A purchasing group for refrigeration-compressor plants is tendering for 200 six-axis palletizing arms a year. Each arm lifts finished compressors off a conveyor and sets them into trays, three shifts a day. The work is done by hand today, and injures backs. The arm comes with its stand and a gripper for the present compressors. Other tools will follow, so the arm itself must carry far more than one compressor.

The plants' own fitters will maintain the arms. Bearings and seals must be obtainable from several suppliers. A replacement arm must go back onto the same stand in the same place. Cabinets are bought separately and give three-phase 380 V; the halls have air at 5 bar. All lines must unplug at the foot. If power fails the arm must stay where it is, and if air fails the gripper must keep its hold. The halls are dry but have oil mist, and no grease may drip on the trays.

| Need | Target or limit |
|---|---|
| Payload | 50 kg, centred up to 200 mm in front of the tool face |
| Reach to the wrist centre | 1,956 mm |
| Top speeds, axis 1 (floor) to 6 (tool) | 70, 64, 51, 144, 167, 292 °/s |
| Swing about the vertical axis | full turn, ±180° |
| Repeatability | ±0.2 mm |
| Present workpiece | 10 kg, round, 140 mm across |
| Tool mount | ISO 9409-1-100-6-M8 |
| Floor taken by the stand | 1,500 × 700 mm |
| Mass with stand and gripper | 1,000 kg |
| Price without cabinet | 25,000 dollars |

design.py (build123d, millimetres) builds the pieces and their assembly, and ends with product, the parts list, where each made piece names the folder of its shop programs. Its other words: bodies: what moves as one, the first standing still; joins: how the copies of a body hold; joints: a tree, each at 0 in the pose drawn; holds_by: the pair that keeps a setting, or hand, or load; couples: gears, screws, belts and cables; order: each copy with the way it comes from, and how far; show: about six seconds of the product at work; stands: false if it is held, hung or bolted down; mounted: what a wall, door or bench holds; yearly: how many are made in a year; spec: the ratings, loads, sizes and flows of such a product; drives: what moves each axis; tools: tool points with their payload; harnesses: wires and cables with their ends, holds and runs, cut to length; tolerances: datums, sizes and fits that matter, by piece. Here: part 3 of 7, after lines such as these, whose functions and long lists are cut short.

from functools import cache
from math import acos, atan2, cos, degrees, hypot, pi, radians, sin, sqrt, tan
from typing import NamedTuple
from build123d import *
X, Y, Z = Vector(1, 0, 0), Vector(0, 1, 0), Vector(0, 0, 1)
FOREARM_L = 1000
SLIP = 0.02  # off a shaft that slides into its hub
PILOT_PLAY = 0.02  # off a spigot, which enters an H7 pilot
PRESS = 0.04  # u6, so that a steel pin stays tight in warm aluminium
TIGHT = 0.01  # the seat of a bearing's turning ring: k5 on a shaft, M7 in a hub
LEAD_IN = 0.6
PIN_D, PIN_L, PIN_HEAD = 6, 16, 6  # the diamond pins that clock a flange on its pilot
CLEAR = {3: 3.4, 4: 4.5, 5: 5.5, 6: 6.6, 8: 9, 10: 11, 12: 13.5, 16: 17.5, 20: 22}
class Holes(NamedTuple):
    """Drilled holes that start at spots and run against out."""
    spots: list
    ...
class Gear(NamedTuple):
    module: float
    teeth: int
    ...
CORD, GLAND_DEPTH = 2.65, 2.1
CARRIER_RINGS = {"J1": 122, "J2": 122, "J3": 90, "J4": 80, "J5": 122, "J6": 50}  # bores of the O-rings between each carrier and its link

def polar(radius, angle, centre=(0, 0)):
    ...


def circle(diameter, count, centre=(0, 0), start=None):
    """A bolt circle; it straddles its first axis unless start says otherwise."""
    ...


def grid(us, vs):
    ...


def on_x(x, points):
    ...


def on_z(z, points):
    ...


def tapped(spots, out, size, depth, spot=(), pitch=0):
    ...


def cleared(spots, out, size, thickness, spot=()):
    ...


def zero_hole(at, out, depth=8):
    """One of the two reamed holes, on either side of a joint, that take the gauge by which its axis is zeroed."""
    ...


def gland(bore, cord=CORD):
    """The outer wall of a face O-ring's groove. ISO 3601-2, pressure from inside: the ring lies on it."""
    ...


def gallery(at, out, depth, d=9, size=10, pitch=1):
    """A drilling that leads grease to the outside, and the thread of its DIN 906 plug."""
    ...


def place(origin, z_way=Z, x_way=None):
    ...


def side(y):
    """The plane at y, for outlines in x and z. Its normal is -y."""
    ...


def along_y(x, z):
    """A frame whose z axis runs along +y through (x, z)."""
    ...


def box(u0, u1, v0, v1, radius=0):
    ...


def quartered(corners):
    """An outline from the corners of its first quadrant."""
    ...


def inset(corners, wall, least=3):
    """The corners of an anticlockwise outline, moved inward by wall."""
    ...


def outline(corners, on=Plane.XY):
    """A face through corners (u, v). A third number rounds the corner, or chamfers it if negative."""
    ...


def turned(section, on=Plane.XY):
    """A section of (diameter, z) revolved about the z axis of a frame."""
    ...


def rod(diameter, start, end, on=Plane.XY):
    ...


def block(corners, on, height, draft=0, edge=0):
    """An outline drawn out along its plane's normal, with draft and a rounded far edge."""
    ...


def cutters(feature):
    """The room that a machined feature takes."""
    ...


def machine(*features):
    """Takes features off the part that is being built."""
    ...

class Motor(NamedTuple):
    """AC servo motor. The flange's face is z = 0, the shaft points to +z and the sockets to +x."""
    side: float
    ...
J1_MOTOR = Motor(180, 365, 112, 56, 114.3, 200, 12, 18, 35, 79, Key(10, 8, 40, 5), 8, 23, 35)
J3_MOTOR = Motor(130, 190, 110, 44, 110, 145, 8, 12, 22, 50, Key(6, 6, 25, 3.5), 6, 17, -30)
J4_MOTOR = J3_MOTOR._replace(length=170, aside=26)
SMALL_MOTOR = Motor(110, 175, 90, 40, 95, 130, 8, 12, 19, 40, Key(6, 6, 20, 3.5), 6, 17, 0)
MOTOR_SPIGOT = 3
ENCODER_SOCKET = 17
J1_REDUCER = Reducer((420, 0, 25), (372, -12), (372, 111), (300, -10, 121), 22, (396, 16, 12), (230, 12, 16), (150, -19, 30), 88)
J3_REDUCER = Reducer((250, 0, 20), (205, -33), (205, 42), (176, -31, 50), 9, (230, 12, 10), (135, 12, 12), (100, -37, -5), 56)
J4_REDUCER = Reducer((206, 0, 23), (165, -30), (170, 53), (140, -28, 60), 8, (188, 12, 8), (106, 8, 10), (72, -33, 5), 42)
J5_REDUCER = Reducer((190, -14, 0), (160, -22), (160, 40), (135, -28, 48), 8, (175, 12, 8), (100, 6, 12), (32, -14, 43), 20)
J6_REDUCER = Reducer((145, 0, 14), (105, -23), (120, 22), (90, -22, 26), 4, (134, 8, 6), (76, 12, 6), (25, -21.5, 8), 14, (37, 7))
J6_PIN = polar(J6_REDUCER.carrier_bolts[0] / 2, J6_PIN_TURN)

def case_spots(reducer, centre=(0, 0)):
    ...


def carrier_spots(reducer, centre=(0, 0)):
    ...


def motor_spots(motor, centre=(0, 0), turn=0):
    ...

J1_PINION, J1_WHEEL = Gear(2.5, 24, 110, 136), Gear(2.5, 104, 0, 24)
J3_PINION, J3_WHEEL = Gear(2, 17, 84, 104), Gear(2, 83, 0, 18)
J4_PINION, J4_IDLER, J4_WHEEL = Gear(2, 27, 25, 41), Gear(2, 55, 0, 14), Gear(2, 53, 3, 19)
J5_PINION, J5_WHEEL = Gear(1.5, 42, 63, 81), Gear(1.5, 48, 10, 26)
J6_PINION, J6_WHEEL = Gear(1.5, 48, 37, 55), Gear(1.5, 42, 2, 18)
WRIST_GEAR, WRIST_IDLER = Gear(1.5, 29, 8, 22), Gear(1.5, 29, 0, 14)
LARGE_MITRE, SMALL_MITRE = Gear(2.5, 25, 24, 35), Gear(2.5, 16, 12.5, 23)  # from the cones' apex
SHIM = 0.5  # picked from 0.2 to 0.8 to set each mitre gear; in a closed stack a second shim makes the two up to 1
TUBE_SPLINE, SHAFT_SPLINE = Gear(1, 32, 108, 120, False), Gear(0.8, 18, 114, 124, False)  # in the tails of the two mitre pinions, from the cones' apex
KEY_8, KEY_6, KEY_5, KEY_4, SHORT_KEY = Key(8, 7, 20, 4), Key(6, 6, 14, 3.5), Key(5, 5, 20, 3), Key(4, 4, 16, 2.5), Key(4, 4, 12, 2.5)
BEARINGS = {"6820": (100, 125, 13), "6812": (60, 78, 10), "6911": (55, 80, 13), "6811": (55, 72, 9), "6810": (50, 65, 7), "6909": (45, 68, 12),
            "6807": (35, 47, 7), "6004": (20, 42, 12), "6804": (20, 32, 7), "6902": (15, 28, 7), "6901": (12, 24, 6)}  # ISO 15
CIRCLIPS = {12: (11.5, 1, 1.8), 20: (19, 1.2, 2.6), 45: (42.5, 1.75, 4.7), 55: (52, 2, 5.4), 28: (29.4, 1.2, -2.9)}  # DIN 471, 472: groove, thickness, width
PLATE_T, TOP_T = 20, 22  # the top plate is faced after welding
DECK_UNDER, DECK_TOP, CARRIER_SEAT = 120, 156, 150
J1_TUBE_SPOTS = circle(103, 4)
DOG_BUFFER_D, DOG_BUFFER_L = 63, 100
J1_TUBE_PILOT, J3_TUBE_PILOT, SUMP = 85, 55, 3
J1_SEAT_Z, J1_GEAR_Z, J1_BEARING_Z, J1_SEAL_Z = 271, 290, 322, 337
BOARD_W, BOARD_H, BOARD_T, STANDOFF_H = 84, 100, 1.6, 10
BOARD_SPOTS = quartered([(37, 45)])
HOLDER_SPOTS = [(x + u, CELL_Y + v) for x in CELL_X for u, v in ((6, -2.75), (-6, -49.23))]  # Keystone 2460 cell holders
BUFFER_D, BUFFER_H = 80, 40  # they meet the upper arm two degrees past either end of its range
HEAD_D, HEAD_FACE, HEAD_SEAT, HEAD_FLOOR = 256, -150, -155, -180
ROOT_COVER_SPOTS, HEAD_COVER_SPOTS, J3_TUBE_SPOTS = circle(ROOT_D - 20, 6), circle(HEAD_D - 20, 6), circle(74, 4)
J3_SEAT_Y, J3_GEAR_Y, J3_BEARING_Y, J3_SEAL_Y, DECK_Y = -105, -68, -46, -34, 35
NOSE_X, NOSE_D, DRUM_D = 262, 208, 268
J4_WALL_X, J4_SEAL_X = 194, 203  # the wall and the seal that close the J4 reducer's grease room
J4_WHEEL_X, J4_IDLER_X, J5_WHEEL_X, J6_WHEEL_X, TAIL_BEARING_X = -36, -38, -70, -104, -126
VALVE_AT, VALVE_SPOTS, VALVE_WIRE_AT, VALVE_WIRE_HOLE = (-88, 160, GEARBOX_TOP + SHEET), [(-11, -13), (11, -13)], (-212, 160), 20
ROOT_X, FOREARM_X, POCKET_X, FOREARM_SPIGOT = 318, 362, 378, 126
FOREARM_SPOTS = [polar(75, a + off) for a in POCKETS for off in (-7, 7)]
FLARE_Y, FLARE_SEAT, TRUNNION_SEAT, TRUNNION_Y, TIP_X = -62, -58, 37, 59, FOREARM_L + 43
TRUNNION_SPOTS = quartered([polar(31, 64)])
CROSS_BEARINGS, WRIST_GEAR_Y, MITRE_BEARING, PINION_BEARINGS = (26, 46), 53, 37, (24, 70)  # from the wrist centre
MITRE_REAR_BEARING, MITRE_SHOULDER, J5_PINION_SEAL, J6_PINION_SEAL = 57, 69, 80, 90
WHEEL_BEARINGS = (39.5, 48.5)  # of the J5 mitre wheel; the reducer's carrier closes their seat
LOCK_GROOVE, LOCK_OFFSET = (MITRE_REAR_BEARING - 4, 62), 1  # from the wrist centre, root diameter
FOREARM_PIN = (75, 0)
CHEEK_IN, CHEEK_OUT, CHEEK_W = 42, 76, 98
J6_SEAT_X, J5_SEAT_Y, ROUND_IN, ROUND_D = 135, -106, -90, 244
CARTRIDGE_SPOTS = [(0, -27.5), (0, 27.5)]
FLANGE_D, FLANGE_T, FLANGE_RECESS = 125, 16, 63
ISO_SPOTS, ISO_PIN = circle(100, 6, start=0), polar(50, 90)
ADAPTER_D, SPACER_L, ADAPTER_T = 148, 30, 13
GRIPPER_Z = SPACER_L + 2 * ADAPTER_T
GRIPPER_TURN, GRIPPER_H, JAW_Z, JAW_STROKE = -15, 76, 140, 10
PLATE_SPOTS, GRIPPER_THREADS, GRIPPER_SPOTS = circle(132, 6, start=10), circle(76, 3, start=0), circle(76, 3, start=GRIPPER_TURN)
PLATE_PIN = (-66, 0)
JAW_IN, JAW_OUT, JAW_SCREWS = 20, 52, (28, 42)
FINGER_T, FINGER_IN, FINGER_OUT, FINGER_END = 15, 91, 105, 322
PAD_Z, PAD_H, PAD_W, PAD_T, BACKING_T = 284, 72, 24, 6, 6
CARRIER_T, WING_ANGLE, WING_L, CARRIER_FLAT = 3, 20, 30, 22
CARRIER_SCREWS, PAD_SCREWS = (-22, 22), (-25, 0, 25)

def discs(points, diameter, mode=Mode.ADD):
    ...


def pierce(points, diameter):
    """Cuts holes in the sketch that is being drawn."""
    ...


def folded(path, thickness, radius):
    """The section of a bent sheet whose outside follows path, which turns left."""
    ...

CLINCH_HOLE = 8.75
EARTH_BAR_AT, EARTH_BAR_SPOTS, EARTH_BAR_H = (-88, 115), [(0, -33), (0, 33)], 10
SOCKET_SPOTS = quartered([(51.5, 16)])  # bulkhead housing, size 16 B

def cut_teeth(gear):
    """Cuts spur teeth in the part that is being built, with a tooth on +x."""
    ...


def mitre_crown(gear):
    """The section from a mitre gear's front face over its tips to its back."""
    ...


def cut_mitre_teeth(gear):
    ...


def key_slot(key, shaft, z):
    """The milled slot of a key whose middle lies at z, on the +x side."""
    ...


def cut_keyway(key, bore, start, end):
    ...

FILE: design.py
def clip_groove(nominal, start, diameter=None):
    """The corners of a circlip's groove in a section, from start toward +z."""
    floor, thickness, _ = CIRCLIPS[nominal]
    diameter, end = diameter or nominal, start + thickness + 0.1
    return [(diameter, start), (floor, start), (floor, end), (diameter, end)]


class Pinion(NamedTuple):
    """A gear with a socket for its motor's shaft; z counts from the motor's flange."""
    gear: Gear
    motor: Motor
    hub: float
    mouth: float
    seat: float  # of the axial screw
    neck: float = 0  # where the hob runs out


PINIONS = {"J1": Pinion(J1_PINION, J1_MOTOR, 52, 28, 130), "J3": Pinion(J3_PINION, J3_MOTOR, 36, 17, 98, 28),
           "J4": Pinion(J4_PINION, J4_MOTOR, 36, 17, 57), "J5": Pinion(J5_PINION, SMALL_MOTOR, 34, 12, 73), "J6": Pinion(J6_PINION, SMALL_MOTOR, 34, 12, 47)}
RELIEF = 4  # where the broach runs out


def pinion_section(pinion):
    gear, motor, hub, mouth, seat, neck = pinion
    relief, end = 2 * motor.key.reach(motor.shaft) + 2, max(gear.end, seat)
    section = [(motor.shaft, mouth, -0.5), (hub, mouth, -0.5)]
    section += [(hub, motor.shaft_l + 10), (neck, motor.shaft_l + 10), (neck, gear.start), (gear.tip, gear.start)] if neck else [
        (hub, gear.start), (gear.tip, gear.start, -0.8)]
    section.append((gear.tip, gear.end, -0.8))
    head = 1.5 * motor.tip_screw + 2
    section += [(hub, gear.end), (hub, end, -0.5)] if seat > gear.end else [(head, end), (head, seat)]
    return section + [(CLEAR[motor.tip_screw], seat), (CLEAR[motor.tip_screw], motor.shaft_l), (relief, motor.shaft_l), (relief, motor.shaft_l - RELIEF),
                      (motor.shaft, motor.shaft_l - RELIEF)]


def make_pinion(axis):
    pinion = PINIONS[axis]
    with BuildPart() as part:
        add(turned(pinion_section(pinion)))
        cut_keyway(pinion.motor.key, pinion.motor.shaft, pinion.mouth, pinion.motor.shaft_l - 1)
        cut_teeth(pinion.gear)
    return part.part


class CentreGear(NamedTuple):
    gear: Gear
    bore: float
    spigot: float
    journal: float
    shoulder: float
    end: float
    circle: float
    screw: int

    @property
    def section(self):
        gear, spigot, collar = self.gear, self.spigot - PILOT_PLAY, self.journal + 6
        return [(self.bore, -3, -1), (spigot, -3, -0.5), (spigot, 0), (gear.tip, 0, -0.8), (gear.tip, gear.end, -0.8), (collar, gear.end), (collar, self.shoulder),
                (self.journal + TIGHT, self.shoulder), (self.journal + TIGHT, self.end, -LEAD_IN), (self.bore, self.end, -1)]

    @property
    def holes(self):
        seat = self.gear.end - self.screw - 1
        return cleared(on_z(seat, circle(self.circle, 6)), Z, self.screw, seat, (self.screw + 5, self.screw + 2))


# The screws' heads pass outside the bearing, which is pressed on before them
CENTRE_GEARS = {"J1": CentreGear(J1_WHEEL, 86, 100, 100, J1_BEARING_Z - J1_GEAR_Z, J1_BEARING_Z - J1_GEAR_Z + 13, 138, 6),
                "J3": CentreGear(J3_WHEEL, 53, 66, 60, J3_BEARING_Y - J3_GEAR_Y, J3_BEARING_Y - J3_GEAR_Y + 10, 90, 5)}


def make_centre_gear(axis):
    wheel = CENTRE_GEARS[axis]
    with BuildPart() as part:
        add(turned(wheel.section))
        machine(wheel.holes)
        cut_teeth(wheel.gear)
    return part.part


def rim(gear):
    return [(gear.tip, gear.start, -0.6), (gear.tip, gear.end, -0.6)]


WHEELS = {  # gear, key, bore, section
    "J4": (J4_WHEEL, KEY_8, 55, [(55, 0, -0.5), (68, 0, -0.5), (68, J4_WHEEL.start), *rim(J4_WHEEL), (72, J4_WHEEL.end), (72, 26, -0.5), (55, 26, -0.5)]),
    "J5": (J5_WHEEL, KEY_6, 35, [(35, -2, -0.5), (39, -2), (39, 0), (52, 0, -0.5), (52, J5_WHEEL.start), *rim(J5_WHEEL), (52, J5_WHEEL.end), (52, 34, -0.5),
                                 (42 - TIGHT, 34, -0.5), (42 - TIGHT, 22), (35, 22)]),
    "J6": (J6_WHEEL, KEY_6, 20, [(20, 0, -0.5), (30, 0, -0.3), (30, J6_WHEEL.start), *rim(J6_WHEEL), (30, J6_WHEEL.end), (30, 22, -0.3), (20, 22, -0.5)]),
    "wrist": (WRIST_GEAR, KEY_4, 12, [(12, 0, -0.3), (19, 0, -0.3), (19, WRIST_GEAR.start), *rim(WRIST_GEAR), (12, WRIST_GEAR.end, -0.3)])}


def make_wheel(which):
    gear, key, bore, section = WHEELS[which]
    with BuildPart() as wheel:
        add(turned(section))
        cut_keyway(key, bore, section[0][1], section[-1][1])
        cut_teeth(gear)
    return wheel.part


def idler_section(gear):
    seat, width = BEARINGS["6901"][1] - TIGHT, BEARINGS["6901"][2]
    return [(seat, 0, -0.3), *rim(gear), (seat, gear.end, -0.3), (seat, gear.end - width), (seat - 3, gear.end - width), (seat - 3, width), (seat, width)]


def make_idler(gear):
    with BuildPart() as idler:
        add(turned(idler_section(gear)))
        cut_teeth(gear)
    return idler.part


PIN_COLLAR = 2
IDLER_PIN = [(0, -12), (12 + PRESS, -12, -0.8), (12 + PRESS, 0), (15.5, 0), (15.5, PIN_COLLAR), (12, PIN_COLLAR), *clip_groove(12, 16), (12, 19, -0.5), (0, 19)]


def make_idler_pin():
    with BuildPart() as pin:
        add(turned(IDLER_PIN))
    return pin.part


TUBE_PILOT, SHAFT_PILOT = 29, 12  # they lead each long shaft into its spline, and centre it there


def spline_socket(spline, pilot, floor):
    """The corners of a socket's section from its mouth inward: the spline's bore, the broach's run-out and the pilot."""
    bore, relief = spline.module * (spline.teeth - 2) + 0.2, spline.tip + spline.module
    return [(bore, spline.end, -2 * spline.module), (bore, spline.start), (relief, spline.start), (relief, spline.start - RELIEF), (pilot, spline.start - RELIEF),
            (pilot, floor)]


def spline_spaces(spline):
    """The broach's outline: straight flanks that touch the shaft's involutes on the pitch circle, with a space on +x."""
    half = 90 / spline.teeth
    foot, head = (polar(along * spline.module, half - 20, polar(spline.module * spline.teeth / 2, half)) for along in (-1.2, 1.3))
    return [polar(hypot(u, v), way * degrees(atan2(v, u)) + 360 * k / spline.teeth)
            for k in range(spline.teeth) for way, (u, v) in ((-1, foot), (-1, head), (1, head), (1, foot))]


PINION_SHOULDER, WHEEL_CLIP = PINION_BEARINGS[1] + 7, WHEEL_BEARINGS[1] + 9
PINION_CLIP = PINION_SHOULDER + SHIM
J5_MITRE_PINION = [(32 - TIGHT, LARGE_MITRE.start, -0.4), *mitre_crown(LARGE_MITRE), (52, LARGE_MITRE.end), (52, MITRE_BEARING), (45 + TIGHT, MITRE_BEARING),
                   *clip_groove(45, MITRE_SHOULDER, 45 + TIGHT), (45 + TIGHT, J5_PINION_SEAL), (41, J5_PINION_SEAL + 7), (41, TUBE_SPLINE.end, -0.6),
                   *spline_socket(TUBE_SPLINE, TUBE_PILOT, J6_PINION_SEAL + 3), (25, J6_PINION_SEAL + 3), (25, J6_PINION_SEAL), (30, J6_PINION_SEAL),
                   (30, PINION_SHOULDER, -0.4), (32 - TIGHT, PINION_SHOULDER)]
J6_MITRE_PINION = [(0, SMALL_MITRE.start), *mitre_crown(SMALL_MITRE), (23.5, SMALL_MITRE.end), (23.5, PINION_BEARINGS[0] - SHIM), (20 + TIGHT, PINION_BEARINGS[0] - SHIM),
                   *clip_groove(20, PINION_CLIP, 20 + TIGHT), (20 + TIGHT, 97), (19.6, 98), (19.6, SHAFT_SPLINE.end - 3), (17.6, SHAFT_SPLINE.end),
                   *spline_socket(SHAFT_SPLINE, SHAFT_PILOT, 101), (0, 101)]
J5_WHEEL_SEAT, J5_WHEEL_END, J6_WHEEL_SEAT = -J5_SEAT_Y - J5_REDUCER.input[2], 91, 26.5 - SHIM
J5_MITRE_WHEEL = [(0, LARGE_MITRE.start), *mitre_crown(LARGE_MITRE._replace(end=33.75)), (57.5, WHEEL_BEARINGS[0]), (55 + TIGHT, WHEEL_BEARINGS[0]),
                  *clip_groove(55, WHEEL_CLIP, 55 + TIGHT), (55 + TIGHT, J5_WHEEL_SEAT, -0.6), (17 - SLIP, J5_WHEEL_SEAT), (17 - SLIP, J5_WHEEL_END, -0.6), (0, J5_WHEEL_END)]
CROSS_SHAFT_END = 67  # short enough for the wrist body to pass over it
CROSS_STEP = WRIST_GEAR_Y - 0.7  # with the thinnest shim the gear still clamps the bearings
CROSS_SHAFT = [(0, SMALL_MITRE.start), *mitre_crown(SMALL_MITRE), (19, SMALL_MITRE.end), (19, CROSS_BEARINGS[0] - SHIM), (15 + TIGHT, CROSS_BEARINGS[0] - SHIM),
               (15 + TIGHT, CROSS_STEP, -0.4), (12 - SLIP, CROSS_STEP), (12 - SLIP, CROSS_SHAFT_END, -0.5), (0, CROSS_SHAFT_END)]
J6_MITRE_WHEEL = [(0, SMALL_MITRE.start), *mitre_crown(SMALL_MITRE), (19, SMALL_MITRE.end), (19, J6_WHEEL_SEAT), (12 - SLIP, J6_WHEEL_SEAT), (12 - SLIP, 47, -0.5), (0, 47)]

MITRES = {  # gear, section, milled and drilled features, broached spline
    "J5 pinion": (LARGE_MITRE, J5_MITRE_PINION, [], TUBE_SPLINE),
    "J6 pinion": (SMALL_MITRE, J6_MITRE_PINION, [], SHAFT_SPLINE),
    "J5 wheel": (LARGE_MITRE, J5_MITRE_WHEEL, [key_slot(KEY_5, 17, 77), tapped([(0, 0, J5_WHEEL_END)], Z, 6, 19)], None),
    "cross shaft": (SMALL_MITRE, CROSS_SHAFT, [key_slot(SHORT_KEY, 12, 60), tapped([(0, 0, CROSS_SHAFT_END)], Z, 5, 12)], None),
    "J6 wheel": (SMALL_MITRE, J6_MITRE_WHEEL, [key_slot(KEY_4, 12, 36.5), tapped([(0, 0, 47)], Z, 4, 10)], None)}


def make_mitre_gear(which):
    gear, section, features, spline = MITRES[which]
    with BuildPart() as mitre:
        add(turned(section))
        machine(*features)
        if spline:
            extrude(outline(spline_spaces(spline), Plane.XY.offset(spline.start)), spline.end - spline.start, mode=Mode.SUBTRACT)
        cut_mitre_teeth(gear)
    return mitre.part


END_FLOAT = 0.8  # of each long shaft; it outlasts the length tolerances from the gearbox to the wrist
SLEEVE_TAIL, SLEEVE_NOSE = J4_WHEEL_X - 32, NOSE_X + J4_REDUCER.input[1] - END_FLOAT
SLEEVE_LAND, TUBE_SHOULDER = J4_SEAL_X - 4, SLEEVE_TAIL + 7
SPLINES = {axis: spline._replace(start=FOREARM_L - spline.end - 2, end=FOREARM_L - spline.start + RELIEF - 2 * END_FLOAT)
           for axis, spline in (("J5", TUBE_SPLINE), ("J6", SHAFT_SPLINE))}  # on the shafts, along the forearm
HOB_ROOM, NOSE_CONE = 12, 10


def splined_nose(axis, shaft, pilot):
    """The corners of a long shaft's front end: a cone that opens the seal, the hob's run-out, the spline and the pilot."""
    spline = SPLINES[axis]
    return [(shaft, spline.start - HOB_ROOM - NOSE_CONE), (spline.tip, spline.start - HOB_ROOM - 2), (spline.tip, spline.start - HOB_ROOM),
            (pilot + 0.2, spline.start - HOB_ROOM), (pilot + 0.2, spline.start), (spline.tip, spline.start), (spline.tip, spline.end, -1.5),
            (pilot - SLIP, spline.end), (pilot - SLIP, spline.end + 9, -1)]


SHAFTS = {  # section, with z along the forearm; keys as (key, shaft, z)
    "J4": ([(47, SLEEVE_TAIL, -0.5), (55 - SLIP, SLEEVE_TAIL, -0.6), *clip_groove(55, J4_WHEEL_X - 28.1, 55 - SLIP), (55 - SLIP, J4_WHEEL_X),
            (55 + TIGHT, J4_WHEEL_X + 0.5), (55 + TIGHT, J4_WHEEL_X + 13), (60, J4_WHEEL_X + 13), (60, SLEEVE_LAND - 4), (58, SLEEVE_LAND), (58, SLEEVE_NOSE - 3),
            (56.4, SLEEVE_NOSE), (55 - SLIP, SLEEVE_NOSE), (55 - SLIP, SLEEVE_NOSE + 25, -0.8), (42, SLEEVE_NOSE + 25, -0.5), (42, TUBE_SHOULDER + END_FLOAT),
            (47, TUBE_SHOULDER + END_FLOAT)], [(KEY_8, 55, J4_WHEEL_X - 13), (KEY_8, 55, SLEEVE_NOSE + 12.5)]),
    "J5": ([(25, J5_WHEEL_X - 19, -0.5), (35 - SLIP, J5_WHEEL_X - 19, -0.6), (35 - SLIP, SLEEVE_TAIL), (35 + TIGHT, SLEEVE_TAIL + 0.5), (35 + TIGHT, TUBE_SHOULDER),
            (38, TUBE_SHOULDER), *splined_nose("J5", 38, TUBE_PILOT), (25, SPLINES["J5"].end + 9, -0.5)], [(KEY_6, 35, J5_WHEEL_X - 9.5)]),
    # The inner shaft whirls above 2,600 rpm, and turns at 2,000 at most.
    "J6": ([(0, TAIL_BEARING_X - 12), (20 + TIGHT, TAIL_BEARING_X - 12, -0.6), *clip_groove(20, J5_WHEEL_X - 22, 20 + TIGHT), (20 + TIGHT, J5_WHEEL_X - 17),
            (22, J5_WHEEL_X - 16), *splined_nose("J6", 22, SHAFT_PILOT), (0, SPLINES["J6"].end + 9)], [(KEY_6, 20, J6_WHEEL_X - 11)])}


def make_drive_shaft(axis):
    section, keys = SHAFTS[axis]
    with BuildPart() as shaft:
        add(turned(section))
        machine(*[key_slot(*key) for key in keys])
        if axis in SPLINES:
            cut_teeth(SPLINES[axis])
    return shaft.part


# ---------------------------------------------------------------- other turned pieces
def cable_tube_section(flange, flange_t, pilot, pilot_l, outside, bore, length):
    ring = pilot - 4.2  # the floor of an O-ring's groove
    return [(bore, -flange_t, -2), (flange, -flange_t, -0.5), (flange, 0), (pilot - PILOT_PLAY, 0), (pilot - PILOT_PLAY, 10), (ring, 10), (ring, 13.6),
            (pilot - PILOT_PLAY, 13.6), (pilot - PILOT_PLAY, pilot_l, -1), (outside, pilot_l),
            (outside, length - 6.5), (outside - 4.6, length), (bore, length, -1.2)]  # a cone of 20 degrees opens the lip seal


J1_TUBE_T, J3_TUBE_T = 8, 6
CABLE_TUBES = {
    "J1": (cable_tube_section(118, J1_TUBE_T, J1_TUBE_PILOT, 27, 80, 72, J1_SEAL_Z + 18 - DECK_UNDER), cleared(on_z(-J1_TUBE_T, J1_TUBE_SPOTS), -Z, 6, J1_TUBE_T)),
    "J3": (cable_tube_section(88, J3_TUBE_T, J3_TUBE_PILOT, 22, 50, 42, J3_SEAL_Y + 15 - HEAD_FLOOR), cleared(on_z(-J3_TUBE_T, J3_TUBE_SPOTS), -Z, 5, J3_TUBE_T))}


def make_cable_tube(axis):
    section, holes = CABLE_TUBES[axis]
    with BuildPart() as tube:
        add(turned(section))
        machine(holes)
    return tube.part


SPACERS = {"cross": box(15.2, 19, CROSS_BEARINGS[0] + 7, CROSS_BEARINGS[1], -0.3), "pinion": box(20.2, 24, PINION_BEARINGS[0] + 7, PINION_BEARINGS[1], -0.3),
           "mitre": box(45.2, 51, MITRE_BEARING + 12, MITRE_REAR_BEARING, -0.3),
           "lock": [(58, MITRE_BEARING + 12, -1), (67.9, MITRE_BEARING + 12), (67.9, LOCK_GROOVE[0] - 2.95), LOCK_GROOVE[::-1], (67.9, LOCK_GROOVE[0] + 2.95),
                    (67.9, MITRE_REAR_BEARING), (58, MITRE_REAR_BEARING, -1)]}


def make_bearing_spacer(which):
    with BuildPart() as spacer:
        add(turned(SPACERS[which]))
    return spacer.part


CROSS_NOSE = CROSS_BEARINGS[0] - 2
CROSS_BORE = [(28, CROSS_BEARINGS[0]), (24, CROSS_BEARINGS[0]), (24, CROSS_NOSE), (44 - SLIP, CROSS_NOSE, -0.6)]
CARTRIDGE = [*CROSS_BORE, (44 - SLIP, TRUNNION_Y - 3), (66, TRUNNION_Y - 3), (66, TRUNNION_Y - 0.5, -0.3), (28, TRUNNION_Y - 0.5, -0.5),
             *reversed(clip_groove(28, WRIST_GEAR_Y))]
CARTRIDGE_HOLES = cleared(on_z(TRUNNION_Y - 0.5, CARTRIDGE_SPOTS), Z, 4, 3)


def make_bearing_cartridge():
    with BuildPart() as cartridge:
        add(turned(CARTRIDGE))
        machine(CARTRIDGE_HOLES)
    return cartridge.part


TRUNNION = [*CROSS_BORE, (44 - SLIP, TRUNNION_SEAT), (73, TRUNNION_SEAT), (73, CHEEK_IN - 0.6, -0.3), (50, CHEEK_IN - 0.6), (50, TRUNNION_Y, -1),
            (28, TRUNNION_Y, -0.5), *reversed(clip_groove(28, WRIST_GEAR_Y))]
TRUNNION_HOLES = cleared(on_z(TRUNNION_SEAT + 2, TRUNNION_SPOTS), Z, 4, 2, (8.5, 3))


def make_trunnion():
    with BuildPart() as trunnion:
        add(turned(TRUNNION))
        machine(TRUNNION_HOLES)
    return trunnion.part


ROOT_L, ROOT_WEB = FOREARM_X - ROOT_X, 22


def ring_recess(axis, bore, face):
    """The corners of a section from its bore out past the O-ring that lies on the reducer's carrier."""
    wall = gland(CARRIER_RINGS[axis])
    return [(bore, face + GLAND_DEPTH), (wall, face + GLAND_DEPTH), (wall, face)]


FOREARM_ROOT = [*ring_recess("J4", 44, 4), (J4_REDUCER.carrier[0], 4), (J4_REDUCER.carrier[0], 0, -LEAD_IN), (180, 0, -1), (180, 20, -2), (174, 20), (174, ROOT_L, -0.5),
                (FOREARM_SPIGOT, ROOT_L, -LEAD_IN), (FOREARM_SPIGOT, ROOT_WEB), (52, ROOT_WEB, -LEAD_IN), (52, ROOT_WEB - 8), (44, ROOT_WEB - 8)]
ROOT_HOLES = [cleared(on_z(ROOT_WEB, carrier_spots(J4_REDUCER)), Z, 10, ROOT_WEB - 4), tapped(on_z(ROOT_L, FOREARM_SPOTS), Z, 8, 22),
              Holes(on_z(ROOT_L, [FOREARM_PIN]), Z, PIN_D, PIN_L - PIN_HEAD, reamed=True)]
ROOT_PORT_TURN = 225  # J4's grease leaves here, beyond the reducer
ROOT_SUMP = Holes(on_z(4 + GLAND_DEPTH, [polar(33, ROOT_PORT_TURN)]), -Z, 6, 7)
J4_OUTLET = gallery((*polar(90, ROOT_PORT_TURN), 12), Vector(polar(1, ROOT_PORT_TURN)), 57, 6)
ROOT_ZERO = zero_hole((-90, 0, 11), -X)


def make_forearm_root():
    with BuildPart() as root:
        add(turned(FOREARM_ROOT))
        machine(*ROOT_HOLES, ROOT_SUMP, *J4_OUTLET, ROOT_ZERO)
    return root.part


TOOL_FLANGE = [*ring_recess("J6", 10.5, 2), (J6_REDUCER.carrier[0], 2), (J6_REDUCER.carrier[0], 0, -0.4), (FLANGE_D, 0, -0.5), (FLANGE_D, FLANGE_T, -1),
               (FLANGE_RECESS, FLANGE_T, -0.4), (FLANGE_RECESS, FLANGE_T - 6), (10.5, FLANGE_T - 6)]
FLANGE_HOLES = [cleared(on_z(FLANGE_T - 7, carrier_spots(J6_REDUCER)), Z, 6, 7, (10.5, 8)), tapped(on_z(FLANGE_T, ISO_SPOTS), Z, 8, FLANGE_T + 3),
                Holes(on_z(FLANGE_T, [ISO_PIN]), Z, 8, 9, reamed=True), Holes(on_z(FLANGE_T, [J6_PIN]), Z, PIN_D, FLANGE_T - 1, reamed=True),
                tapped([(0, 0, FLANGE_T - 6)], Z, 12, 9.5, pitch=1.5)]
FLANGE_ZERO = zero_hole((0, -FLANGE_D / 2, FLANGE_T / 2), -Y)


def make_tool_flange():
    with BuildPart() as flange:
        add(turned(TOOL_FLANGE))
        machine(*FLANGE_HOLES, FLANGE_ZERO)
    return flange.part


# ---------------------------------------------------------------- gripper
ADAPTER_H = SPACER_L + ADAPTER_T
ISO_SPIGOT = [(50, -5, -0.5), (FLANGE_RECESS - PILOT_PLAY, -5, -0.6), (FLANGE_RECESS - PILOT_PLAY, 0)]
SPACER = [*ISO_SPIGOT, (FLANGE_D - 2, 0, -0.5), (FLANGE_D - 2, SPACER_L, -0.5), (FLANGE_RECESS, SPACER_L, -0.4), (FLANGE_RECESS, 6), (50, 6)]
SPACER_HOLES = [cleared(on_z(SPACER_L, ISO_SPOTS), Z, 8, SPACER_L), Holes(on_z(SPACER_L, [ISO_PIN]), Z, 8, SPACER_L + 1, reamed=True)]
ADAPTER = [*ISO_SPIGOT, (ADAPTER_D, 0, -1), (ADAPTER_D, ADAPTER_T, -0.5), (56, ADAPTER_T, -LEAD_IN), (56, 7), (50, 7)]
ADAPTER_HOLES = [cleared(on_z(4.5, ISO_SPOTS), Z, 8, 4.5, (15, 9)), tapped(on_z(ADAPTER_T, PLATE_SPOTS), Z, 6, ADAPTER_T + 2),
                 Holes(on_z(ADAPTER_T, [ISO_PIN]), Z, 8, ADAPTER_T + 1, reamed=True), Holes(on_z(ADAPTER_T, [PLATE_PIN]), Z, PIN_D, ADAPTER_T + 1, reamed=True)]


def make_gripper_spacer():
    with BuildPart() as spacer:
        add(turned(SPACER))
        machine(*SPACER_HOLES)
    return spacer.part


def make_gripper_adapter():
    with BuildPart() as adapter:
        add(turned(ADAPTER))
        machine(*ADAPTER_HOLES)
    return adapter.part


GRIPPER_PLATE = [(30, -4, -0.5), (56 - PILOT_PLAY, -4, -0.6), (56 - PILOT_PLAY, 0), (ADAPTER_D, 0, -0.5), (ADAPTER_D, ADAPTER_T, -1), (30, ADAPTER_T, -0.5)]
GRIPPER_PLATE_HOLES = [cleared(on_z(6, PLATE_SPOTS), Z, 6, 6, (10.5, 8)), cleared(on_z(7, GRIPPER_SPOTS), -Z, 6, 6, (10.5, 8)),
                       Holes(on_z(0, [PLATE_PIN]), -Z, PIN_D, PIN_HEAD + 1, reamed=True)]


def make_gripper_plate():
    with BuildPart() as plate:
        add(turned(GRIPPER_PLATE))
        machine(*GRIPPER_PLATE_HOLES)
    return plate.part


# The grip bends a finger by 145 MPa at 6 bar, under half of what milled C45 bears for good, and springs its pad by 1 mm.
FINGER_FOOT, FINGER_BEND = JAW_Z + FINGER_OUT - FINGER_IN, 40
FINGER = [(JAW_IN, JAW_Z), (FINGER_OUT, JAW_Z, FINGER_BEND + FINGER_OUT - FINGER_IN), (FINGER_OUT, FINGER_END, 2), (FINGER_IN, FINGER_END, 2),
          (FINGER_IN, FINGER_FOOT, FINGER_BEND), (JAW_IN, FINGER_FOOT)]
FINGER_HOLES = [cleared(on_z(FINGER_FOOT, grid(JAW_SCREWS, [0])), Z, 6, FINGER_OUT - FINGER_IN),
                tapped(on_x(FINGER_IN, [(0, PAD_Z + z) for z in CARRIER_SCREWS]), -X, 5, 16)]


def make_finger():
    with BuildPart() as finger:
        extrude(outline(FINGER, Plane.XZ), FINGER_T / 2, both=True)
        machine(*FINGER_HOLES)
    return finger.part


WING_ROOT = (0, CARRIER_FLAT / 2)
WING_TIP = polar(WING_L, 90 + WING_ANGLE, WING_ROOT)
CARRIER_PATH = [(WING_TIP[0], -WING_TIP[1]), (0, -WING_ROOT[1]), WING_ROOT, WING_TIP]
WINGS = [Rot(turn, 0, 0) * place(polar(WING_L - PAD_W / 2, 90 + WING_ANGLE, WING_ROOT), (*polar(1, WING_ANGLE), 0), Z) for turn in (0, 180)]


def make_pad_carrier():
    with BuildPart() as carrier:
        extrude(outline(folded(CARRIER_PATH, CARRIER_T, CARRIER_T)), PAD_H / 2, both=True)
        with BuildSketch(Plane.YZ):
            discs(grid([0], CARRIER_SCREWS), CLEAR[5])
        extrude(amount=-CARRIER_T, mode=Mode.SUBTRACT)
        with BuildSketch(*WINGS):
            discs(grid(PAD_SCREWS, [0]), CLEAR[5])
        extrude(amount=-CARRIER_T, mode=Mode.SUBTRACT)
    return carrier.part


BACKING_HOLES = tapped(on_z(BACKING_T, grid(PAD_SCREWS, [0])), Z, 5, BACKING_T + 2)


def make_pad_backing():  # the rubber is bonded to it
    with BuildPart() as backing:
        with BuildSketch():
            RectangleRounded(PAD_H, PAD_W, 2)
        extrude(amount=BACKING_T)
        machine(BACKING_HOLES)
    return backing.part


def make_finger_pad():
    with BuildPart() as pad:
        with BuildSketch():
            RectangleRounded(PAD_H, PAD_W, 2)
        extrude(amount=PAD_T)
    return pad.part


def make_battery_board():
    with BuildPart() as board:
        with BuildSketch():
            RectangleRounded(BOARD_W, BOARD_H, 3)
            pierce(BOARD_SPOTS, 3.2)
            pierce(HOLDER_SPOTS, 2.64)
        extrude(amount=BOARD_T)
    return board.part


# ---------------------------------------------------------------- bought: servo motors
def motor_bays(motor):
    """Where the stator and the brake lie in a motor's frame, the bore that takes them, and the rotor's diameter."""
    return (-0.68 * motor.length, -motor.flange_t - 14), (-0.9 * motor.length, -0.76 * motor.length), 0.78 * motor.side, 0.56 * motor.side


def make_motor_frame(motor):
    half, notch, corner = motor.side / 2, motor.circle / sqrt(8) - 0.95 * motor.screw, 0.63 * motor.side
    stator, brake, bore, _ = motor_bays(motor)
    with BuildPart() as frame:
        with BuildSketch():
            Rectangle(motor.side, motor.side)
            Circle(corner + 1, mode=Mode.INTERSECT)
            pierce(motor_spots(motor), CLEAR[motor.screw])
        extrude(amount=-motor.flange_t)
        fluted = quartered([(half, notch, 2), (notch, notch, 5), (notch, half, 2)])
        add(block(inset(fluted, 1, 2), Plane.XY.offset(-motor.flange_t), motor.flange_t + 1 - motor.length))
        for start, end in ((-motor.flange_t, stator[1] - 8), (brake[1] + 10, brake[0] + 1), (brake[0], -motor.length)):  # front shield, brake housing, rear shield
            add(block(fluted, Plane.XY.offset(start), end - start))
        add(block(box(-0.1 * motor.side, 0.1 * motor.side, -0.54 * motor.length, -0.38 * motor.length, 2), Plane.YZ.offset(half - 1), 0.6))  # rating plate
        add(rod(motor.pilot - PILOT_PLAY, 0, MOTOR_SPIGOT))
        add(turned([(0, -motor.length), (motor.cap, -motor.length), (motor.cap - 4, -motor.length - motor.cap_h, 5), (0, -motor.length - motor.cap_h)]))
        for (x, y, z), thread in ((motor.power_at, motor.socket), (motor.encoder_at, ENCODER_SOCKET)):
            on = Plane((0, y, z), Y, X)
            add(block(box(-thread / 2 - 5, thread / 2 + 5, -thread / 2 - 5, thread / 2 + 5, 3), on.offset(motor.cap / 2 - 8), x - 5 - motor.cap / 2))
            add(rod(thread, x - 14, x, on))
        tie_screws = [Rot(0, 0, turn) * Pos(half - 9, notch - 9, -motor.length) for turn in range(0, 360, 90)]
        with Locations(*tie_screws, *on_z(-motor.length - motor.cap_h, circle(motor.cap - 26, 4))):
            add(turned([(0, -1), (9, -1), (9, 3), (7, 3), (7, 0.5), (3, 0.5), (3, 3), (0, 3)]), mode=Mode.SUBTRACT)  # sunk screw heads
        if motor.side > 150:
            with Locations(*on_z(-motor.length, circle(motor.cap + 12, 4))):
                add(turned([(0, 0), (8, 0), (8, -3, 1.5), (3, -3), (3, -1), (0, -1)]))  # the screws round the cap's foot
        add(rod(bore, brake[0], stator[1]), mode=Mode.SUBTRACT)
        add(rod(motor.cap - 20, -motor.length, 5 - motor.length - motor.cap_h), mode=Mode.SUBTRACT)
        add(rod(motor.shaft + 0.06, -motor.length, MOTOR_SPIGOT), mode=Mode.SUBTRACT)
        add(rod(motor.shaft + 20.1, -motor.flange_t - 8.05, -5.95), mode=Mode.SUBTRACT)
    return frame.part


def make_motor_rotor(motor):
    stator, _, _, rotor = motor_bays(motor)
    with BuildPart() as part:
        add(turned([(0, -motor.length - 20), (10, -motor.length - 20), (10, 1 - motor.length), (motor.shaft - SLIP, 1 - motor.length),
                    (motor.shaft - SLIP, motor.shaft_l, -0.8), (0, motor.shaft_l)]))
        add(rod(rotor, stator[0] + 12, stator[1] - 12))
        add(rod(motor.shaft + 20, -motor.flange_t - 8, -6))  # its locating bearing
        add(cutters(key_slot(motor.key, motor.shaft, motor.shaft_l - 5 - motor.key.length / 2)))
        machine(tapped([(0, 0, motor.shaft_l)], Z, motor.tip_screw, 3.4 * motor.tip_screw))
    return part.part


def make_motor_stator(motor):
    (low, high), _, bore, rotor = motor_bays(motor)
    with BuildPart() as stator:
        add(rod(bore, low + 12, high - 12))
        add(turned([(rotor + 6, low + 1, 3), (bore - 5, low + 1, 3), (bore - 5, high - 1, 3), (rotor + 6, high - 1, 3)]))  # winding heads
        add(rod(rotor + 1.6, low, high), mode=Mode.SUBTRACT)
    return stator.part


def make_motor_brake(motor):
    _, (low, high), bore, _ = motor_bays(motor)
    with BuildPart() as brake:
        add(turned([(motor.shaft + 1, low), (bore, low), (bore, high - 8), (bore - 10, high - 8), (bore - 10, high), (motor.shaft + 1, high)]))
    return brake.part


def make_motor_encoder():
    with BuildPart() as encoder:
        add(turned([(10.4, 0), (48, 0), (48, -26, -2), (0, -26), (0, -21), (10.4, -21)]))
    return encoder.part


def plug_exit(thread):
    """Where the cable leaves an angled plug, which sits on z = 0 and points along +x."""
    return 2 * thread, 0, 1.1 * thread


def make_angled_plug(thread):
    length, _, height = plug_exit(thread)
    with BuildPart() as plug:
        add(turned([(0, 0), (thread, 0), (thread, -9), (thread + 5, -9, -0.8), (thread + 5, 6, -0.8), (thread + 1, 6), (thread + 1, height + thread / 2 + 1, 6),
                    (0, height + thread / 2 + 1)]))
        add(turned([(0, 0), (thread - 2, 0), (thread - 2, length - 12), (thread + 1, length - 12), (thread + 1, length, -2), (0, length)], Plane((0, 0, height), Y, X)))
    return plug.part


# ---------------------------------------------------------------- bought: reducers
def reducer_races(reducer):
    """The middles of the two main bearings, and their width."""
    width = 1.4 * reducer.race
    return (reducer.rear[1] + 3 + width / 2, reducer.front[1] - 0.8 * reducer.race - width / 2), width


def input_races(reducer):
    """The middles of the two bearings of a central crank."""
    half = reducer.input_race[1] / 2
    return reducer.input[1] + half, reducer.input[2] - half


def reducer_ring(reducer):
    """The pilot that carries the O-ring: diameter, z."""
    return (reducer.front[0], 8) if reducer.flange[1] else (reducer.rear[0], -6)


def make_reducer_case(reducer):
    (flange, low, high), (rear, back), (front, end) = reducer.flange, reducer.rear, reducer.front
    play = 2 * PILOT_PLAY if rear > 315 else PILOT_PLAY  # h7 widens with the size
    rear, front, bore = rear - play, front - play, reducer.carrier[0] + 2 * reducer.race
    (first, second), width = reducer_races(reducer)
    pilot, ring = reducer_ring(reducer)
    with BuildPart() as case:
        add(turned([(bore, back), (rear, back, -0.8), (rear, low), (flange, low, -0.5), (flange, high, -1), (front, high), (front, end, -0.8), (bore, end),
                    (bore, second - width / 2), (bore - reducer.race, second - width / 2), (bore - reducer.race, first + width / 2), (bore, first + width / 2)]))
        add(turned(box(pilot - 3.2, pilot + 1, ring - 1.4, ring + 1.4)), mode=Mode.SUBTRACT)
        with BuildSketch(Plane.XY.offset(low)):
            discs(case_spots(reducer), CLEAR[reducer.case_bolts[2]])
        extrude(amount=high - low, mode=Mode.SUBTRACT)
    return case.part


def carrier_thread(reducer):
    return 2 * reducer.carrier_bolts[2]


J5_BOLT_SEAT = J5_REDUCER.carrier[1] + 15


def make_reducer_carrier(reducer):
    d, back, face = reducer.carrier
    size, (sun, start, end) = reducer.carrier_bolts[2], reducer.input
    with BuildPart() as carrier:
        add(turned([(reducer.hollow, back), (d - PILOT_PLAY, back, -0.5), (d - PILOT_PLAY, face, -0.5), (reducer.hollow, face)]))
        with Locations(*[(0, 0, z) for z in reducer_races(reducer)[0]]):
            Torus(d / 2 + 0.2 * reducer.race, 0.45 * reducer.race + 0.05, mode=Mode.SUBTRACT)
        add(rod(sun + 0.1, *((start - 1, face) if reducer.flange[1] else (back, end + 0.05))), mode=Mode.SUBTRACT)
        if reducer.input_race:
            outside, width = reducer.input_race
            add([rod(outside, z - width / 2 - 0.5, z + width / 2 + 0.5) for z in input_races(reducer)] + [rod(outside - 3, start, end)], mode=Mode.SUBTRACT)
        else:
            play = 1 if reducer is J5_REDUCER else 0.05  # J5's input gear goes where the shims put its mitre wheel
            add(rod(sun + 6.1, (start + end) / 2 - play, (start + end) / 2 + 8 + play), mode=Mode.SUBTRACT)
        if reducer in (J1_REDUCER, J3_REDUCER, J4_REDUCER):  # the grease's way between the discs, from the pins to the bore
            add(rod(reducer.race, -d / 2, d / 2, along_y(0, sum(reducer_races(reducer)[0]) / 2)), mode=Mode.SUBTRACT)
        if reducer.flange[1]:  # bolted right through
            add(rod(67, face - 6, face), mode=Mode.SUBTRACT)
            machine(cleared(on_z(J5_BOLT_SEAT, carrier_spots(reducer)), -Z, size, face - J5_BOLT_SEAT, (19, 17)))
        else:
            machine(Holes(on_z(face, carrier_spots(reducer)), Z, size, carrier_thread(reducer)))
        if reducer is J6_REDUCER:
            machine(Holes(on_z(face, [J6_PIN]), Z, PIN_D, PIN_L - PIN_HEAD))
    return carrier.part


def make_main_bearing(reducer):
    d, width = reducer.carrier[0], reducer_races(reducer)[1]
    with BuildPart() as bearing:
        add(turned(box(d + 0.06, d + 2 * reducer.race, -width / 2, width / 2)))
        Torus(d / 2 + 0.2 * reducer.race, 0.45 * reducer.race)  # the row of balls
    return bearing.part


def make_reducer_seal(reducer):
    return make_lip_seal(reducer.carrier[0] - PILOT_PLAY, reducer.carrier[0] + 2 * reducer.race, 0.7 * reducer.race)


def input_balls(reducer, play=0):
    section = (reducer.input_race[0] - reducer.input[0]) / 2
    return Solid.make_torus(reducer.input[0] / 2 + 0.2 * section, 0.35 * section + play)


def make_input_bearing(reducer):
    outside, width = reducer.input_race
    with BuildPart() as bearing:
        add(turned(box(reducer.input[0] + 0.06, outside, -width / 2, width / 2)))
        add(input_balls(reducer))
    return bearing.part


def input_shaft(reducer, bore):
    sun, start, end = reducer.input
    if reducer.input_race:
        return turned(box(bore, sun, start, end)).cut(*[Pos(0, 0, z) * input_balls(reducer, 0.05) for z in input_races(reducer)])
    middle = (start + end) / 2
    return turned([(bore, start), (sun, start), (sun, middle), (sun + 6, middle), (sun + 6, middle + 8), (sun, middle + 8), (sun, end), (bore, end)])


def make_flanged_input(reducer, wheel):
    start = reducer.input[1]
    with BuildPart() as sleeve:
        add(input_shaft(reducer, reducer.hollow))
        add(rod(wheel.spigot, start, start + 4), mode=Mode.SUBTRACT)
        machine(Holes(on_z(start, circle(wheel.circle, 6)), -Z, wheel.screw, 2.2 * wheel.screw))
    return sleeve.part


def make_keyed_input(reducer, bore, key, socket, start, end):
    with BuildPart() as shaft:
        add(input_shaft(reducer, bore))
        add(rod(socket, start, end), mode=Mode.SUBTRACT)
        cut_keyway(key, socket, start, end)
    return shaft.part


# ---------------------------------------------------------------- bought: standard parts
def make_bearing_ring(size, outer):
    """One ring of a deep-groove ball bearing; the balls are drawn with the outer one."""
    bore, outside, width = BEARINGS[size]
    middle, section = (bore + outside) / 2, (outside - bore) / 2
    with BuildPart() as ring:
        if outer:
            add(turned([(middle + 0.3 * section, 0), (outside, 0, -0.3), (outside, width, -0.3), (middle + 0.3 * section, width)]))
        else:
            add(turned([(bore, 0, -0.3), (middle - 0.36 * section, 0), (middle - 0.36 * section, width), (bore, width, -0.3)]))
        with Locations((0, 0, width / 2)):
            Torus(middle / 2, 0.3 * section + 0.03 * (not outer), mode=Mode.ADD if outer else Mode.SUBTRACT)
    return ring.part


def make_lip_seal(shaft, outside, width):
    """DIN 3760 A; its open side, toward the grease, is +z."""
    at = lambda across, up: (shaft + across * (outside - shaft), up * width)
    with BuildPart() as seal:
        add(turned([at(0.93, 0), at(1, 0.1), at(1, 1), at(0.74, 1), at(0.74, 0.28), at(0.32, 0.28), at(0.36, 0.9), at(0.2, 0.95), at(0, 0.72), at(0.18, 0.28), at(0.2, 0)]))
    return seal.part


def make_o_ring(bore, cord):
    with BuildPart() as ring:
        Torus((bore + cord) / 2, cord / 2)
    return ring.part


def make_washer(bore, outside, thickness):  # a lock washer's teeth are left off
    with BuildPart() as washer:
        add(turned(box(bore, outside, 0, thickness)))
    return washer.part


def make_dowel(d, length):
    with BuildPart() as dowel:
        add(turned([(0, 0), (d, 0, -0.1 * d), (d, length, -0.1 * d), (0, length)]))
    return dowel.part


def make_diamond_pin(d, length, start, end):
    """The shank is m6; the head, from start to end, is f7 and relieved, so that it locates along X only."""
    with BuildPart() as pin:
        add(make_dowel(d + TIGHT, length))
        add(turned(box(d - SLIP, 2 * d, start, end)), mode=Mode.SUBTRACT)
        with BuildSketch(Plane.XY.offset(start)):
            Circle(d)
            add(outline([(0.76 * d, 0), (0, 0.44 * d), (-0.76 * d, 0), (0, -0.44 * d)]), mode=Mode.SUBTRACT)
        extrude(amount=end - start, mode=Mode.SUBTRACT)
    return pin.part


def make_sealing_cap(outside, width):
    with BuildPart() as cap:
        add(turned([(0, 0), (outside, 0, -0.5), (outside, -width, -0.5), (outside - 3, -width), (outside - 3, -2), (0, -2)]))
    return cap.part


def make_circlip(nominal):
    groove, thickness, width = CIRCLIPS[nominal]
    with BuildPart() as clip:
        with BuildSketch():
            Circle(groove / 2 + max(width, 0))
            Circle(groove / 2 + min(width, 0), mode=Mode.SUBTRACT)
            with Locations((-groove / 2, 0)):
                Rectangle(4 * abs(width), nominal / 8, mode=Mode.SUBTRACT)
            pierce([polar((groove + width) / 2, a) for a in (166, 194)], abs(width) / 2)
        extrude(amount=thickness)
    return clip.part


def make_key(key):
    """It lies along z, with its underside on x = 0."""
    with BuildPart() as part:
        with BuildSketch(Plane.YZ):
            SlotOverall(key.length, key.width, rotation=90)
        extrude(amount=key.height)
    return part.part


def hexagon(across, start, end):
    return block(circle(across / cos(radians(30)), 6), Plane.XY.offset(start), end - start)


def shank(d, length):
    return [(0, -length), (d, -length, -min(0.1 * d, 0.6)), (d, 0)]


CAP_HEADS = {3: (5.5, 2.5), 4: (7, 3), 5: (8.5, 4), 6: (10, 5), 8: (13, 6), 10: (16, 8), 12: (18, 10), 16: (24, 14)}  # ISO 4762: head, key
BUTTON_HEADS = {4: (7.6, 2.2, 2.5), 5: (9.5, 2.75, 3), 6: (10.5, 3.3, 4), 8: (14, 4.4, 5), 10: (17.5, 5.5, 6)}  # ISO 7380: head, height, key


def make_cap_screw(d, length):
    head, key = CAP_HEADS[d]
    with BuildPart() as screw:
        add(turned([*shank(d, length), (head, 0), (head, d, -0.09 * d), (0, d)]))
        add(hexagon(key, 0.45 * d, d), mode=Mode.SUBTRACT)
    return screw.part


def make_button_screw(d, length):
    head, height, key = BUTTON_HEADS[d]
    with BuildPart() as screw:
        add(turned([*shank(d, length), (head, 0), (head, 0.15 * height), (0.9 * head, 0.4 * height), (0.48 * head, height), (0, height)]))
        add(hexagon(key, 0.4 * height, height), mode=Mode.SUBTRACT)
    return screw.part


def make_hexagon_bolt(length):
    with BuildPart() as bolt:
        add(hexagon(30, 0, 12.5))
        add(turned([(0, 0), (36, 0, -2), (36, 12.5, -3), (0, 12.5)]), mode=Mode.INTERSECT)
        add(turned([*shank(20, length), (0, 0)]))
    return bolt.part


def make_floor_anchor():  # only what stands above the floor is drawn
    with BuildPart() as anchor:
        add(turned([(0, 0), (20, 0), (20, PLATE_T), (60, PLATE_T), (60, PLATE_T + 4), (20, PLATE_T + 4), (20, PLATE_T + 30, -2), (0, PLATE_T + 30)]))
        add(hexagon(30, PLATE_T + 4, PLATE_T + 22))
    return anchor.part


def make_eye_bolt():
    with BuildPart() as eye:
        add(turned([*shank(20, 30), (40, 0), (40, 8, 3), (24, 16), (0, 16)]))
        with Locations(Location((0, 0, 42), (90, 0, 0))):
            Torus(28, 8)
    return eye.part


def make_grease_plug(d, length, head):
    with BuildPart() as plug:
        add(turned([*shank(d, length), (head, 0), (head, 3, -0.4), (0, 3)]))
        add(hexagon(d / 2, -2, 3), mode=Mode.SUBTRACT)
    return plug.part


def make_flush_plug(d, length):
    with BuildPart() as plug:
        add(turned([*shank(d, length), (0, 0)]))
        add(hexagon(d / 2, -length / 2, 0), mode=Mode.SUBTRACT)
    return plug.part


def make_cone_screw(d, length, tip):
    with BuildPart() as screw:
        add(turned([(0, 0), (tip, 0), (d, (d - tip) / 2), (d, length, -0.6), (0, length)]))
        add(hexagon(d / 2, length - d / 2, length), mode=Mode.SUBTRACT)
    return screw.part

def make_buffer():
    with BuildPart() as buffer:
        add(turned([*shank(12, 18), (BUFFER_D, 0), (BUFFER_D, BUFFER_H, 5), (0, BUFFER_H)]))
    return buffer.part


def make_dog_buffer():
    with BuildPart() as buffer:
        add(turned([(0, 0), (DOG_BUFFER_D, 0, -1), (DOG_BUFFER_D, DOG_BUFFER_L, -1), (0, DOG_BUFFER_L)]))
    return buffer.part


def make_ring_buffer(bore, outside, height):
    with BuildPart() as buffer:
        add(turned(box(bore, outside, 0, height, -1)))
    return buffer.part


def make_clinch_nut(d, body, height):
    with BuildPart() as nut:
        add(turned([(d, -0.9), (CLINCH_HOLE, -0.9), (CLINCH_HOLE, 0), (body, 0), (body, height), (d, height)]))
    return nut.part


def make_standoff():
    with BuildPart() as standoff:
        add(hexagon(5.5, 0, STANDOFF_H))
        add(rod(3, -6, 0))
        add(rod(3, 3, STANDOFF_H), mode=Mode.SUBTRACT)
    return standoff.part


CLIP_LEGS = 2


def clip_eye(d):
    """The bundle's axis in a P-clip, whose screw is the z axis."""
    return -d / 2 - 9, 0, d / 2 + 2.8


def make_p_clip(d):
    x, _, z = clip_eye(d)
    with BuildPart() as clip:
        with BuildSketch(Plane.XZ):
            add(outline(box(x, 7.5, 0, CLIP_LEGS)))
            with Locations((x, z)):
                Circle(z - 0.1)
                Circle(d / 2, mode=Mode.SUBTRACT)
        extrude(amount=7.5, both=True)
        add(rod(6.4, 0, CLIP_LEGS), mode=Mode.SUBTRACT)
    return clip.part


def make_grommet(hole, bore, wall):
    lip = 1.06 * hole
    with BuildPart() as grommet:
        add(turned([(bore, -2, 1), (lip, -2, 1), (lip, 0), (hole, 0), (hole, wall), (lip, wall), (lip, wall + 2, 1), (bore, wall + 2, 1)]))
    return grommet.part


def make_sealing_grommet(hole, bore):
    with BuildPart() as grommet:
        add(turned([(bore, -10), (hole, -10, -1), (hole, 0), (hole + 3, 0), (hole + 3, 2, 1), (bore, 2)]))
    return grommet.part


GUIDE_H = 32


def make_hose_guide():
    with BuildPart() as guide:
        add(turned([*shank(8, 8), (18, 0), (18, 6), (12, 10), (12, GUIDE_H - 14), (0, GUIDE_H - 14)]))
        add(turned(box(26, 36, -7, 7, 2), Plane((0, 0, GUIDE_H), Y, X)))
    return guide.part


SOCKET_BACK = -20


def make_panel_socket():
    with BuildPart() as socket:
        with BuildSketch():
            RectangleRounded(113, 43, 4)
            pierce(SOCKET_SPOTS, CLEAR[4])
        extrude(amount=4)
        with BuildSketch(Plane.XY.offset(4)):
            RectangleRounded(93, 43, 4)
            RectangleRounded(86, 36, 2, mode=Mode.SUBTRACT)
        extrude(amount=25)
        add(block(box(-41, 41, -16.5, 16.5, 2), Plane.XY.offset(SOCKET_BACK), 42))
        with BuildSketch(Plane.XY.offset(22)):
            with GridLocations(7.4, 7, 10, 4):
                Rectangle(3, 3)
        extrude(amount=-8, mode=Mode.SUBTRACT)
        for x in (-28, 28):  # pins for the hood's levers
            add(rod(6, -27, 27, along_y(x, 9)))
    return socket.part


def make_earth_bar():
    with BuildPart() as bar:
        with BuildSketch():
            Rectangle(9, 76)
            pierce(EARTH_BAR_SPOTS, CLEAR[4])
        extrude(amount=EARTH_BAR_H)
        with GridLocations(0, 7, 1, 8):
            add(rod(4.5, 2, EARTH_BAR_H), mode=Mode.SUBTRACT)
            add(rod(6, -7.5, -4, Plane((0, 0, 6), Y, X)))  # the terminals' screw heads
    return bar.part


BULKHEAD_OUT, BULKHEAD_IN = 20, -18


def make_bulkhead_union():
    with BuildPart() as union:
        add(turned([(6, BULKHEAD_IN), (13, BULKHEAD_IN), (13, -14), (16, -14), (16, 15), (13, 15), (13, BULKHEAD_OUT), (6, BULKHEAD_OUT)]))
        add(hexagon(19, 0, 5) - rod(6, 0, 5))
    return union.part


def make_bulkhead_nut():
    with BuildPart() as nut:
        add(hexagon(19, 0, 4))
        add(rod(16, 0, 4), mode=Mode.SUBTRACT)
    return nut.part


G18, G18_PITCH = 9.728, 0.907
ELBOW_EXIT = (24, 0, 16)


def make_push_in_elbow():
    length, _, height = ELBOW_EXIT
    with BuildPart() as elbow:
        add(turned([(0, -6), (G18, -6), (G18, 0), (12, 0), (12, height + 6, 4), (0, height + 6)]))
        add(hexagon(13, 0, 5))
        add(turned([(0, 0), (11, 0), (11, 7), (14, 8), (14, length, -1), (0, length)], Plane((0, 0, height), Y, X)))
        add([rod(5, -6, height + 1), rod(5.5, -1, length, Plane((0, 0, height), Y, X))], mode=Mode.SUBTRACT)
    return elbow.part


def make_silencer():
    with BuildPart() as silencer:
        add(turned([(0, -6), (G18, -6), (G18, 0), (11, 0), (10, 7, 1), (0, 7)]))
        add(hexagon(12, 0, 4))
    return silencer.part


VALVE_W, VALVE_H = 35, 22
VALVE_PORTS = {"A": (11.25, 1), "B": (-11.25, 1), "P": (0, -1), "R": (-19.5, -1), "S": (19.5, -1)}  # along the spool, side
VALVE_LEAD = (88, 0, 35)


def valve_port(name, x_way=X):
    x, way = VALVE_PORTS[name]
    return place((x, way * VALVE_W / 2, VALVE_H / 2), Y * way, x_way)


def make_solenoid_valve():
    with BuildPart() as valve:
        with BuildSketch():
            add(outline(box(-38.5, 38.5, -VALVE_W / 2, VALVE_W / 2, 2)))
            pierce(VALVE_SPOTS, 4.3)
        extrude(amount=VALVE_H)
        add(block([(30, 0), (78, 0, 2), (78, 47, 3), (26, 47, 3), (26, 24, 2), (44, 24), (44, 21), (30, 21)], side(14), 28))  # coil and its plug
        add(rod(16, 76, VALVE_LEAD[0], Plane((0, *VALVE_LEAD[1:]), Y, X)))
        add(rod(15, 76, 83, Plane((0, 0, VALVE_H / 2), Y, X)))
        add([valve_port(name) * rod(G18, -9, 0) for name in VALVE_PORTS], mode=Mode.SUBTRACT)
    return valve.part


GRIPPER_D = 96
PORT_FACE, PORT_SPOTS = Rot(0, 0, 180) * place((GRIPPER_D / 2 - 2, 0, 24), X, Y), [(0, -11), (0, 11)]
GRIPPER_PORTS = [PORT_FACE * Pos(at) for at in PORT_SPOTS]
CHECK_H = 16
CHECK_PORTS = [Pos(-20, v, CHECK_H) for _, v in PORT_SPOTS]
JAW_SECTION = [(-11, 58), (11, 58), (11, 67), (7.5, 67), (7.5, JAW_Z - GRIPPER_Z), (-7.5, JAW_Z - GRIPPER_Z), (-7.5, 67), (-11, 67)]
